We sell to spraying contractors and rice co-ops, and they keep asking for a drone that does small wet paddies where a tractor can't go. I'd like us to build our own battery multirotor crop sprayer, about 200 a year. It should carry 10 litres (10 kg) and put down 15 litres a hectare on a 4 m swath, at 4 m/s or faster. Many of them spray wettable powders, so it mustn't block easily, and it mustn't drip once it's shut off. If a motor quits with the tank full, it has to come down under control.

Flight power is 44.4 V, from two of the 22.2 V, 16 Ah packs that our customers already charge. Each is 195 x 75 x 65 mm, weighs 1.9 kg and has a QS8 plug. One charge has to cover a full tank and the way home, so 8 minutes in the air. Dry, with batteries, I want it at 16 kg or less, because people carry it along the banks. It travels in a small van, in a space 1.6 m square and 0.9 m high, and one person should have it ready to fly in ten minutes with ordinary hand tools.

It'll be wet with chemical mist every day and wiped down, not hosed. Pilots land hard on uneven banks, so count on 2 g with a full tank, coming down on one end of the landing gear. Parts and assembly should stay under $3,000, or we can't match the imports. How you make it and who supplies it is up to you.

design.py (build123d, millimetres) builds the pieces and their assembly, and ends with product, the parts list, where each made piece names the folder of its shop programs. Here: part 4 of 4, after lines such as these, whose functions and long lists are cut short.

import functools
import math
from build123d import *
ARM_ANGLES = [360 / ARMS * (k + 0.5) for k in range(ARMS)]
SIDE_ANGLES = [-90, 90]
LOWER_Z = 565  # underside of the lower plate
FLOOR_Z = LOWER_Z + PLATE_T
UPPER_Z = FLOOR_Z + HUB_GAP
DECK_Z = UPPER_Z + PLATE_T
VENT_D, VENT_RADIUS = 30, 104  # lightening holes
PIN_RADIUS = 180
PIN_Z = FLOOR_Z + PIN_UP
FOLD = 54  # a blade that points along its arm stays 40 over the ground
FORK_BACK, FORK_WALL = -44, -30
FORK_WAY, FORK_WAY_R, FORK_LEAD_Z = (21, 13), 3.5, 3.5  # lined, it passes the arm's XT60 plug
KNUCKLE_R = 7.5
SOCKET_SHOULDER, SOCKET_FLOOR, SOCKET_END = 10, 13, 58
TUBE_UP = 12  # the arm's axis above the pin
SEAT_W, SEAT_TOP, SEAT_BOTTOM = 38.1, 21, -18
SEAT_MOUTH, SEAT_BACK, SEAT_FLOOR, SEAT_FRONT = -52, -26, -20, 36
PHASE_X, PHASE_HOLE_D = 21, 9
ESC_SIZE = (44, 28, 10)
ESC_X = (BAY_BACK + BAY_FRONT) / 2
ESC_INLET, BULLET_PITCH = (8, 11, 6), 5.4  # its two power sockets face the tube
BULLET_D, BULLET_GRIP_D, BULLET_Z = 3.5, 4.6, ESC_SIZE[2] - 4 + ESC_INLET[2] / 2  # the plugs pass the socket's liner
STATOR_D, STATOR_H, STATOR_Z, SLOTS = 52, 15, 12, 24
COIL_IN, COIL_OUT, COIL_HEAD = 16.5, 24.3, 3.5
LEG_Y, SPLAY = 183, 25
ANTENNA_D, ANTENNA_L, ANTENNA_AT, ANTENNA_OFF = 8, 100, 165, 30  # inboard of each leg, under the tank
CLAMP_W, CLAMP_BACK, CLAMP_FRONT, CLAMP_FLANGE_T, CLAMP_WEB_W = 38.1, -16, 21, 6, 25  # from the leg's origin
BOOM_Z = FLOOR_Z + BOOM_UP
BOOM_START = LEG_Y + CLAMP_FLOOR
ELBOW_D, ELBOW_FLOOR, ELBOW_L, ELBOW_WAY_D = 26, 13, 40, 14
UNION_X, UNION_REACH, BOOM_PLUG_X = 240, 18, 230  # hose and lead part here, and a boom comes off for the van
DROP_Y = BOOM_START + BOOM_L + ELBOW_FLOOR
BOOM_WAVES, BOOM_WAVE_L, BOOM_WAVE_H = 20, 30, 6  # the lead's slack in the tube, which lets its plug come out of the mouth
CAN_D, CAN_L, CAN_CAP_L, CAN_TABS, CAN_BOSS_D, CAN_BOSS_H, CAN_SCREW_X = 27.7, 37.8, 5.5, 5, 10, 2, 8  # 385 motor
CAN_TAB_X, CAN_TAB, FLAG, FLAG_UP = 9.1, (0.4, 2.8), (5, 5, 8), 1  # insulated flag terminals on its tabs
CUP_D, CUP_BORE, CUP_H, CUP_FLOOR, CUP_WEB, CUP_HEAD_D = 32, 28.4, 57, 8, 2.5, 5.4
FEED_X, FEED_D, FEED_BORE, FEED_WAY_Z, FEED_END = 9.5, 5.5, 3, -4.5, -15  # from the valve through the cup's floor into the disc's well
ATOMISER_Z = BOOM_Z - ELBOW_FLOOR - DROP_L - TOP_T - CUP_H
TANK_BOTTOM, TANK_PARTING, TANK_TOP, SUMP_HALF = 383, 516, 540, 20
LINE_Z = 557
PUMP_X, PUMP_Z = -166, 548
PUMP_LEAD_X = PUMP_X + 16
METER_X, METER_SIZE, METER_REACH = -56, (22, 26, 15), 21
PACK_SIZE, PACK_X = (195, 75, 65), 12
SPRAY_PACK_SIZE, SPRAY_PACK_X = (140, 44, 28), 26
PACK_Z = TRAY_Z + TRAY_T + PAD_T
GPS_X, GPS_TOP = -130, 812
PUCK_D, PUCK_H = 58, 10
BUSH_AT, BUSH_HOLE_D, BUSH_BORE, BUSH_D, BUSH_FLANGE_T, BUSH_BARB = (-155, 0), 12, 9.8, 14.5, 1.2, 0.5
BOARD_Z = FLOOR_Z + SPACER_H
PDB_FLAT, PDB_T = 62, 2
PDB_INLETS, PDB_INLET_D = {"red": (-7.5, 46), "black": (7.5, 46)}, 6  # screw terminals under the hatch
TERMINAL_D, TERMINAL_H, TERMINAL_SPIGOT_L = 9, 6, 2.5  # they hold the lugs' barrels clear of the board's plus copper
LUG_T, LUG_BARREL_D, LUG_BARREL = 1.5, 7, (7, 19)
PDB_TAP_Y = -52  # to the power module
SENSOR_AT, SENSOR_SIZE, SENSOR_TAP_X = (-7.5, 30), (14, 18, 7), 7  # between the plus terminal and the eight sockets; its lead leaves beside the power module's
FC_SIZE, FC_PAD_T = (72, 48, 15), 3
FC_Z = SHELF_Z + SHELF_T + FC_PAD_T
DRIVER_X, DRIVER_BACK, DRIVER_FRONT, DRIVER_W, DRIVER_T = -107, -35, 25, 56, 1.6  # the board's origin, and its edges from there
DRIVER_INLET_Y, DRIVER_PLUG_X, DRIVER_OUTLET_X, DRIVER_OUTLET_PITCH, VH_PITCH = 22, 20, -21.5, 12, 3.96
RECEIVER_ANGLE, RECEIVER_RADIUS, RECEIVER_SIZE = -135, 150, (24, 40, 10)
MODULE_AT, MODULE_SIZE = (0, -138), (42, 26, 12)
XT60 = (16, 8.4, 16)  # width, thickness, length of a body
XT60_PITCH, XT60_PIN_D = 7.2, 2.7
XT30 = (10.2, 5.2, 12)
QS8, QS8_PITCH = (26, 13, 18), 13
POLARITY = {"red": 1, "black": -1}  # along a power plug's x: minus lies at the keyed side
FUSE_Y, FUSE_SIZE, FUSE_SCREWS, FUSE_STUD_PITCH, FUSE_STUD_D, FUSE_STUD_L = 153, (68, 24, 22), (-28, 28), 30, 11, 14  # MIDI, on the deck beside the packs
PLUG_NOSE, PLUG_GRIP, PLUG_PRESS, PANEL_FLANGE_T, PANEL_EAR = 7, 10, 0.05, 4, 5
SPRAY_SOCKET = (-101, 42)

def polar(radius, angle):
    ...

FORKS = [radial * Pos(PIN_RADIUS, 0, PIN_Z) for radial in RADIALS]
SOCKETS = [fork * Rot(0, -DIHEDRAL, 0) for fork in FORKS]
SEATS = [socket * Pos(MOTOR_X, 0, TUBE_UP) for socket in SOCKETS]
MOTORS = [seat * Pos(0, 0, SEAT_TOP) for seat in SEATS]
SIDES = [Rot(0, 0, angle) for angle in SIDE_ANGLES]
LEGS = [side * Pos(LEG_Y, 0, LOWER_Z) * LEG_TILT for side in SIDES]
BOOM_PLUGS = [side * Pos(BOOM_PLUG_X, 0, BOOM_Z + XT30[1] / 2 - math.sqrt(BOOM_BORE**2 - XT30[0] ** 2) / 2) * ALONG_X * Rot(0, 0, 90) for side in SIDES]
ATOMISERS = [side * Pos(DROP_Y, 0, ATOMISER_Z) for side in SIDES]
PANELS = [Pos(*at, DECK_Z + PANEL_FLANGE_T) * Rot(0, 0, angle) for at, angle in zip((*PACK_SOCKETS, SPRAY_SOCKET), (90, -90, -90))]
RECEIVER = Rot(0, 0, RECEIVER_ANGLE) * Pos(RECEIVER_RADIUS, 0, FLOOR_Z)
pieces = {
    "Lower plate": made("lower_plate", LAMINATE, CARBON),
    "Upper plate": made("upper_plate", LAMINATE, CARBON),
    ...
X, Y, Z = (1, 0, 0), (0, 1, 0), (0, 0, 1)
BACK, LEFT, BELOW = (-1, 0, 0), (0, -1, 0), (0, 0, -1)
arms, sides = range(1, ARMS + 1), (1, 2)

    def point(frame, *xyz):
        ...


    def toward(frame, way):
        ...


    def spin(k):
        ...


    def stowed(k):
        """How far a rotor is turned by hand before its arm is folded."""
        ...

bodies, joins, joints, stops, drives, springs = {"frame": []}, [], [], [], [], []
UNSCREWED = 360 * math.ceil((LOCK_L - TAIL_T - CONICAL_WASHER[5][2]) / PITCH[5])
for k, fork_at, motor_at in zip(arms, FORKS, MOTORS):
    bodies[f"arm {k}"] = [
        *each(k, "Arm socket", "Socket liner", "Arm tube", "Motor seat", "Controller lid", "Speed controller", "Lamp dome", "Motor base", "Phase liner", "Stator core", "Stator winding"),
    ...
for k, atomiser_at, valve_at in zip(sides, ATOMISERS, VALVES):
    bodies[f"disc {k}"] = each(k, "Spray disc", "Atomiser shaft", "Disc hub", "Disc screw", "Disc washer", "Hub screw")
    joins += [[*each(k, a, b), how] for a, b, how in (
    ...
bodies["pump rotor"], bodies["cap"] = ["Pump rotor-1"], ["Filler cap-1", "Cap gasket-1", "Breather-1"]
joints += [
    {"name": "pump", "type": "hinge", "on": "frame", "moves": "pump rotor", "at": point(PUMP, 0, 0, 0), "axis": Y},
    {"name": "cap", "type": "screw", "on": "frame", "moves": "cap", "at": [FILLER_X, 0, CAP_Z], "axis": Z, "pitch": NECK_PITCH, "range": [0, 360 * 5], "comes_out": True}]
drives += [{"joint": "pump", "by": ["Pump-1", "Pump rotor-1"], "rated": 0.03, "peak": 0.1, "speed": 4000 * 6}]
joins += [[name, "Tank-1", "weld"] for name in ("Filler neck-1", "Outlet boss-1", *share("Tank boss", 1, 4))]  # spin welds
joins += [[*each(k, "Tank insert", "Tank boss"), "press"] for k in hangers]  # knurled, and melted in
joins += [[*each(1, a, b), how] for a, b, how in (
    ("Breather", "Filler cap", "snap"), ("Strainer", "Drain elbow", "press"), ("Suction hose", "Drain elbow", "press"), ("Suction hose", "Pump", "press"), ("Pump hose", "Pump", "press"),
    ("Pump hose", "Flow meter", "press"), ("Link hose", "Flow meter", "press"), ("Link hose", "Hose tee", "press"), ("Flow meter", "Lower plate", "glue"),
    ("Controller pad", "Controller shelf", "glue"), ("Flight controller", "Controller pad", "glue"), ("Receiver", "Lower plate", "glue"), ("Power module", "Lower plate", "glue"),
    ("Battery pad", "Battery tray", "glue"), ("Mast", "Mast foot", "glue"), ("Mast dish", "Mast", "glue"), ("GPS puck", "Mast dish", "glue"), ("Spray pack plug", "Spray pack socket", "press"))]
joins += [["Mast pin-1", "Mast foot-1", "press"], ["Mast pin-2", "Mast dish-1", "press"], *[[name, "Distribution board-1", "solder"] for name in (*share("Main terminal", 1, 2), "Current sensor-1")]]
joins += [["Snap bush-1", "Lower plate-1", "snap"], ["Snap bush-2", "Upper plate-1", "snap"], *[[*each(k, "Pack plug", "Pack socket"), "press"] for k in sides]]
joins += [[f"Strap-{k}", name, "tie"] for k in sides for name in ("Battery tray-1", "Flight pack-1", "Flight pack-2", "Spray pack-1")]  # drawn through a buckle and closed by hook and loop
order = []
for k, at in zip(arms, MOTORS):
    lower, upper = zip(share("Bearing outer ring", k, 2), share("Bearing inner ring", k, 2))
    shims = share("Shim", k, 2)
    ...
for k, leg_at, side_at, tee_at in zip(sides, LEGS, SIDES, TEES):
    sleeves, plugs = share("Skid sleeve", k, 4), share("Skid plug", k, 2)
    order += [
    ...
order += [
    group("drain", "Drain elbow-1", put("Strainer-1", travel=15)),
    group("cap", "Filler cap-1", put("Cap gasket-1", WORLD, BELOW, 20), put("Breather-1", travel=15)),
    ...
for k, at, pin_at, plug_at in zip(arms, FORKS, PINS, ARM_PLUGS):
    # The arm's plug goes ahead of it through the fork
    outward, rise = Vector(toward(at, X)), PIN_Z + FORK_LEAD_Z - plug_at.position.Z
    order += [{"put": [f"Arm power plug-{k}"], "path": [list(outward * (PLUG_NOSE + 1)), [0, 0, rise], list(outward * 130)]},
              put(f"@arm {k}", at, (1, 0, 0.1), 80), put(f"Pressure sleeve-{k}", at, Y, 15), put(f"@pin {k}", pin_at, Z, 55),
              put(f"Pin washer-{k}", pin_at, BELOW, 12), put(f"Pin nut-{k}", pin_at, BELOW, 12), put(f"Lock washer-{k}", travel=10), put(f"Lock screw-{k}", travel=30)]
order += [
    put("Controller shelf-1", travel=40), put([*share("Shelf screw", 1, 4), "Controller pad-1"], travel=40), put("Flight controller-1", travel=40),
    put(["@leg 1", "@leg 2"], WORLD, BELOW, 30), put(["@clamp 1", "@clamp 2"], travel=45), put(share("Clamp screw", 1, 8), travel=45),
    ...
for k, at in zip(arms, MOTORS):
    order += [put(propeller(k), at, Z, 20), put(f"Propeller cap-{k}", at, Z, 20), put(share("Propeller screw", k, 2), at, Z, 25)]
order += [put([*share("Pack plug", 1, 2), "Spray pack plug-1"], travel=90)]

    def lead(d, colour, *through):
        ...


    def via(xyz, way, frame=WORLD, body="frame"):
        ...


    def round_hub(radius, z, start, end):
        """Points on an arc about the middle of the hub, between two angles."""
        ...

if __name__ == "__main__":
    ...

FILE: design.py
    def twisted_pair(d, socket, top, entry, end):
        """From a power plug up to the height top, over the pack and down into its end, with plus on the left. The last tenth is left untwisted."""
        start, turns, twisted, bend = (socket * Pos(0, 0, PLUG_GRIP)).position, 4, 0.9, 3.5 * d
        corner, count = Vector(entry) - Vector(end) * (bend + d), 8 * turns + 6
        path = FilletPolyline(start, (start.X, start.Y, top), (corner.X, corner.Y, top), corner, entry, radius=bend)
        shares, across, frames = [i / count for i in range(count + 1)], Vector(toward(socket, X)), []
        for s in shares:
            across = (across - (path % s) * across.dot(path % s)).normalized()
            frames.append((Axis((0, 0, 0), path % s), across))
        twist = 360 * turns + across.get_signed_angle(Vector(Z).cross(Vector(end)), Vector(end))
        for colour, way in POLARITY.items():
            apart = [QS8_PITCH, (QS8_PITCH + d) / 2, *[d] * (count - 1)]
            places = [path @ s + side.rotate(axis, twist * min(s / twisted, 1)) * way * gap / 2 for s, (axis, side), gap in zip(shares, frames, apart)]
            ways = [Z, *[tuple(b - a) for a, b in zip(places, places[2:])], end]
            yield lead(d, colour, *[via(tuple(place), heading) for place, heading in zip(places, ways)])

    cables = []
    FC_PORT_X, FC_PORT_Z, PDB_TOP, DRIVER_TOP = FC_SIZE[0] / 2 - 3, FC_Z + FC_SIZE[2] / 2, BOARD_Z + PDB_T, BOARD_Z + DRIVER_T
    for k, angle, fork_at, socket_at, seat_at in zip(arms, ARM_ANGLES, FORKS, SOCKETS, SEATS):
        def along_arm(y, z, k=k, fork_at=fork_at, socket_at=socket_at, seat_at=seat_at):
            """From a slack bow in the hub, through the fold and the tube, to the motor's seat. The waves in the tube give the 13 mm that folding takes."""
            body = f"arm {k}"
            return [via((FORK_BACK - 2, y, FORK_LEAD_Z + z), X, fork_at), via((FORK_WALL, y, FORK_LEAD_Z + z), X, fork_at),
                    via((-KNUCKLE_R + 2, y, TUBE_UP + z), X, socket_at, body), via((SOCKET_END, y, TUBE_UP + z), X, socket_at, body),
                    *[via((SOCKET_END + 60 * i, y, TUBE_UP + z + 8 * (-1) ** i), X, socket_at, body) for i in range(1, 7)],
                    via((SEAT_FLOOR - 10, y, z), X, seat_at, body)]

        plug_back, plug_z = PDB_FLAT + PLUG_NOSE - 2 + PLUG_GRIP - PIN_RADIUS, PDB_TOP + XT60[1] / 2 - PIN_Z
        for colour, way in POLARITY.items():
            cables.append(lead(3.5, colour, via((plug_back, XT60_PITCH / 2 * way, plug_z), X, fork_at), via((-75, 3 * way, plug_z + 10), X, fork_at), *along_arm(2 * way, -1.2),
                               via((ESC_X - PLUG_GRIP, BULLET_PITCH / 2 * way, SEAT_BOTTOM + BULLET_Z), X, seat_at, f"arm {k}")))
        bearing = (angle + 180) % 360 - 180
        output = via((FC_PORT_X, 4.6 * (bearing / 45), FC_PORT_Z), X)
        ring = round_hub(70, FC_PORT_Z - 3, math.copysign(12, bearing), bearing - math.copysign(14, bearing)) if abs(bearing) > 45 else []
        cables.append(lead(2.4, "white", output, via((FC_PORT_X + 12, 4.6 * (bearing / 45), FC_PORT_Z), X), *ring, via((-85, 0, 14), (1, 0, -0.2), fork_at), *along_arm(0, 2.4),
                           via((ESC_X + ESC_INLET[0] / 2, 0, SEAT_BOTTOM + BULLET_Z + ESC_INLET[2] / 2), (1, 0, -1), seat_at, f"arm {k}")))
        for colour, (x, y) in zip(("blue", "yellow", "orange"), (polar(1.8, 120 * i) for i in range(3))):
            cables.append(lead(3, colour, *[via((PHASE_X + x, y, z), Z, seat_at, f"arm {k}") for z in (SEAT_BOTTOM + ESC_SIZE[2] - 4, SEAT_TOP + STATOR_Z - COIL_HEAD)]))
    # Each pack's leads are twisted. Under the deck the inner contacts, one minus and one plus, feed the board, and the fuse joins the outer ones, plus to minus
    pack_top, pack_end = PACK_Z + PACK_SIZE[2], PACK_SIZE[0] / 2
    cables += twisted_pair(6.5, PANELS[0], pack_top + 18, (PACK_X + pack_end, 45, PACK_Z + 22), BACK)
    cables += twisted_pair(6.5, PANELS[1], pack_top + 27, (PACK_X - pack_end, -45, PACK_Z + 22), X)
    for panel, inner, outer in ((PANELS[0], "black", "red"), (PANELS[1], "red", "black")):
        cup = {colour: via((QS8_PITCH / 2 * way, 0, -QS8[2]), BELOW, panel) for colour, way in POLARITY.items()}
        (x, y), stud_z, lug_z = PDB_INLETS[inner], DECK_Z - FUSE_STUD_L, PDB_TOP + TERMINAL_H + LUG_T / 2
        cup_x, cup_y, cup_z = cup[inner][1]
        stud_x, span = math.copysign(FUSE_STUD_PITCH / 2, x), FUSE_Y - cup[outer][1][1]
        cables.append(lead(6.5, inner, cup[inner], via((cup_x, cup_y - (cup_z - lug_z), lug_z), LEFT), via((x, y + LUG_BARREL[1], lug_z), LEFT)))
        cables.append(lead(6.5, outer, cup[outer], via((stud_x, FUSE_Y - span / 2, stud_z - span / 2), Y), via((stud_x, FUSE_Y, stud_z), Z)))
    spray_x, spray_y = SPRAY_SOCKET

    for colour, way in POLARITY.items():
        y, pin_x = spray_y - XT60_PITCH / 2 * way, DRIVER_X - VH_PITCH / 2 * way
        cables.append(lead(3.5, colour, via((XT60_PITCH / 2 * way, 0, PLUG_GRIP), Z, PANELS[2]), via((spray_x, y - 4, 678), (0, -0.2, 1)), via((spray_x + 26, y - 24, 701), (1, -0.6, 0)),
                           via((SPRAY_PACK_X - SPRAY_PACK_SIZE[0] / 2, y - 36, pack_top + SPRAY_PACK_SIZE[2] / 2), X)))
        # Its bow lets the deck rise 40 before it is unplugged from the board
        cables.append(lead(2.5, colour, via((XT60_PITCH / 2 * way, 0, -XT60[2]), BELOW, PANELS[2]), via((spray_x + 11, y, 591), X), via((spray_x + 27 - 2 * way, 28, 597), LEFT),
                           via((spray_x + 12, DRIVER_INLET_Y - 4, 600 + 2 * way), (-1, 0.3, 0)), via((pin_x, DRIVER_INLET_Y, DRIVER_TOP + 12), BELOW), via((pin_x, DRIVER_INLET_Y, DRIVER_TOP), BELOW)))
        outlet_x, outlet_y = DRIVER_X + DRIVER_OUTLET_X, VH_PITCH / 2 * way
        cables.append(lead(2, colour, via((outlet_x, outlet_y, DRIVER_TOP), Z), via((outlet_x - 11, outlet_y, DRIVER_TOP + 17), BACK),
                           via((PUMP_LEAD_X - 1, 1.6 * way, FLOOR_Z + 3), BELOW), via((PUMP_LEAD_X - 1, 1.6 * way, PUMP_Z + 4), BELOW)))
        x = -VH_PITCH / 2 * way
        cables.append(lead(2, colour, via((x, PDB_TAP_Y, PDB_TOP), (0, -1, 1)), via((x, -85, PDB_TOP + 7), LEFT), via((x, MODULE_AT[1] + MODULE_SIZE[1] / 2, FLOOR_Z + 6), LEFT)))
        for angle, at, plug_at in zip(SIDE_ANGLES, SIDES, BOOM_PLUGS):
            side, y, z, coil = math.copysign(1, angle), 1.5 * way, 592 + 1.1 * way, Rot(0, 0, 1.5 * angle) * Pos(134, 0, 0)
            # One turn of slack lets the boom's plug come out of the clamp
            slack = [via((*polar(12, 180 + 90 * i * side), z + 1.2 * i), (*polar(1, 180 + 90 * (i + 1) * side), 0), coil) for i in range(5)]
            cables.append(lead(2, colour, via((outlet_x, DRIVER_OUTLET_PITCH * side + outlet_y, DRIVER_TOP), Z), *round_hub(128, z, 170 * side, 150 * side), *slack,
                               via((133, 16 * side, z - 1), (0.5, -side, 0), at), via((LEG_Y + CLAMP_BACK - 8, y, BOOM_Z + 2), X, at), via((BOOM_START - 6, y, BOOM_Z - 2), X, at), via((y, 0, -XT30[2]), Z, plug_at)))
            waves = [via((BOOM_PLUG_X + BOOM_WAVE_L * (i + 2), y, BOOM_Z + BOOM_WAVE_H * (-1) ** i), X, at) for i in range(BOOM_WAVES)]
            cables.append(lead(2, colour, via((y, 0, PLUG_GRIP), Z, plug_at), *waves, via((DROP_Y - ELBOW_L, y, BOOM_Z), X, at), via((DROP_Y - ELBOW_FLOOR - 1, y, BOOM_Z), X, at),
                               via((DROP_Y, y, BOOM_Z - ELBOW_FLOOR - 1), BELOW, at), via((DROP_Y, y, ATOMISER_Z + CUP_H), BELOW, at),
                               via((DROP_Y, (CAN_TAB_X - FLAG[0] / 2) * way, ATOMISER_Z + CAN_L + FLAG_UP + FLAG[2] - 2), (0, way, -0.3), at)))
    receiver_face = -RECEIVER_SIZE[0] / 2
    for angle, at in zip(SIDE_ANGLES, LEGS):
        # Coaxial leads: down through the lower plate's vent, and over the tank to each leg
        side = math.copysign(1, angle)
        under = [via((-11, y, TANK_TOP + 7), (0, side, 0)) for y in (-VENT_RADIUS + 22 * side, 150 * side)]
        cables.append(lead(2, "black", via((receiver_face, 12 - 3 * side, 5), BACK, RECEIVER), via((-50, -VENT_RADIUS + 2 * side, FLOOR_Z + 5), X), via((-10, -VENT_RADIUS + 2 * side, LOWER_Z), BELOW), *under,
                           via((32, 12 * side, -14), X, at), via((80, 6 * side, -14), X, at), via((ANTENNA_AT, 0, -ANTENNA_OFF), X, at)))

    def controller_port(y):
        return [via((-FC_PORT_X - 12, y, FC_PORT_Z), X), via((-FC_PORT_X, y, FC_PORT_Z), X)]

    cables += [
        lead(3, "black", via((GPS_X - PUCK_D / 2 + 3, 0, GPS_TOP - PUCK_H), BELOW), via((GPS_X - 5, 0, 740), BELOW), via((GPS_X - 5, 0, 680), BELOW),
             via((*BUSH_AT, DECK_Z + 8), BELOW), via((*BUSH_AT, UPPER_Z - 1), BELOW), via((BUSH_AT[0] + 12, 0, UPPER_Z - 10), X), *controller_port(0)),
        lead(2.4, "white", via((DRIVER_X + DRIVER_PLUG_X, 0, DRIVER_TOP), Z), via((DRIVER_X + 36, 8, FC_PORT_Z - 4), X), *controller_port(8)),
        lead(2.4, "grey", via((METER_X - METER_SIZE[0] / 2, 10, LINE_Z), BACK), via((PUMP_LEAD_X + 12, 3, LINE_Z - 2), BACK), via((PUMP_LEAD_X + 1.8, 0, LOWER_Z - 1), Z),
             via((PUMP_LEAD_X + 1.8, 0, FLOOR_Z + 6), Z), via((DRIVER_X - 22, 6, FC_PORT_Z - 2), X), via((DRIVER_X + 25, 8, FC_PORT_Z), X), *controller_port(16)),
        lead(2.6, "grey", via((receiver_face, -10, 6), BACK, RECEIVER), via((-78, -60, FC_PORT_Z - 4), (0.2, 1, 0.2)), via((-72, -24, FC_PORT_Z), (0.3, 1, 0)), *controller_port(-8)),
        lead(2.6, "grey", via((MODULE_AT[0] - 16, MODULE_AT[1] + MODULE_SIZE[1] / 2, FLOOR_Z + 8), Y), via((-50, -70, FC_PORT_Z - 4), (-0.5, 1, 0.2)), via((-62, -32, FC_PORT_Z), Y), *controller_port(-16)),
        # The current sensor's signal and supply, from the distribution board to the power module
        lead(2.4, "grey", via((SENSOR_TAP_X, PDB_TAP_Y, PDB_TOP), (0, -1, 1)), via((SENSOR_TAP_X, -85, PDB_TOP + 7), LEFT),
             via((SENSOR_TAP_X, MODULE_AT[1] + MODULE_SIZE[1] / 2, FLOOR_Z + 6), LEFT))]

    def run(rotor_turns, spray_turns):
        return {**{f"rotor {k}": 360 * rotor_turns * spin(k) + stowed(k) for k in arms}, **{f"disc {k}": -360 * spray_turns for k in sides}, "pump": 360 * spray_turns}

    product = {
        "name": "Eight-rotor crop spraying drone",
        "yearly": 200,
        "pieces": pieces,
        "bodies": bodies,
        "joins": joins,
        "joints": joints,
        "stops": stops,
        "springs": springs,
        "drives": drives,
        "tools": [{"on": "Tank-1", "at": [0, 0, 490], "payload_kg": 10}],  # the tank takes 10.1 l up to the filler's mouth
        "balances": True,
        "carries": [{"on": ["Tank-1"], "newtons": 100}],
        # Flight rail, 44.4 V, 75 A in a full hover, 180 A for 5 s and 100 A for longer, in 8 AWG leads: the board's minus terminal, QS8 socket 1, pack 1 (22.2 V), the 150 A fuse,
        #   QS8 socket 2, pack 2 (22.2 V), the board's plus terminal and current sensor. Every lead runs beside its return, which leaves about 2 uT at the compass in a hover.
        #   Each of the board's eight XT60 sockets feeds a 14 AWG pair (23 A peak) inside an arm, by bullet plugs to a 40 A speed controller; three phase leads go on to the stator.
        #   The rotors have no brake or encoder: each controller reads back EMF, and takes its pulse from the flight controller by the white lead.
        # Logic rail, 5 V, 3 A: the fused power module, fed from the distribution board, supplies the flight controller, and through it receiver, GPS and flow meter.
        #   It also feeds the current sensor and passes its reading to the flight controller.
        #   Two coaxial leads join the receiver to the antennas on the legs.
        # Spray rail, 11.1 V, 3.5 A, fused at 7.5 A: the 3S pack, by an XT60 plug, to the spray board, whose three transistors pulse the pump and both atomiser motors.
        #   Each outlet (10 A) has a resettable fuse: an atomiser's holds 1.25 A and trips at 2.5 (stalled it draws 4.2), the pump's holds 2 A and trips at 4 (stalled 5.3).
        # Stop: the transmitter's motor lock ends all pulses; pulling either QS8 plug opens the series circuit and cuts the rotors.
        "cables": cables,
        "order": order,
        "show": [
            {"move": run(1, 0), "seconds": 0.8},
            {"move": {**run(3, 2), "valve 1": 1, "valve 2": 1}, "seconds": 0.7, "steady": True},
            {"move": run(10, 10), "seconds": 2.2, "steady": True},
            {"move": {**run(11, 11), "valve 1": 0, "valve 2": 0}, "seconds": 0.8},
            {"move": {f"lock {k}": UNSCREWED for k in arms}, "seconds": 0.5},
            {"move": {f"fold {k}": FOLD for k in arms}, "seconds": 1.5}],
        "spec": {
            "grams": 14000,
            "volts": 44.4,
            "loads": [{"on": "Motor seat-1", "newtons": 56, "way": toward(MOTORS[0], Z), "at": point(MOTORS[0], 0, 0, 0)}],  # a rotor's peak thrust
            "flows": [{"of": "water", "bar": 2, "in": [0, 0, TANK_BOTTOM + 60], "out": point(at, FEED_X, 0, FEED_END + 1),
                       "open": {f"valve {k}": 1}, "shut": {f"valve {k}": 0}, "bore": 1} for k, at in zip(sides, ATOMISERS)],
        },
    }
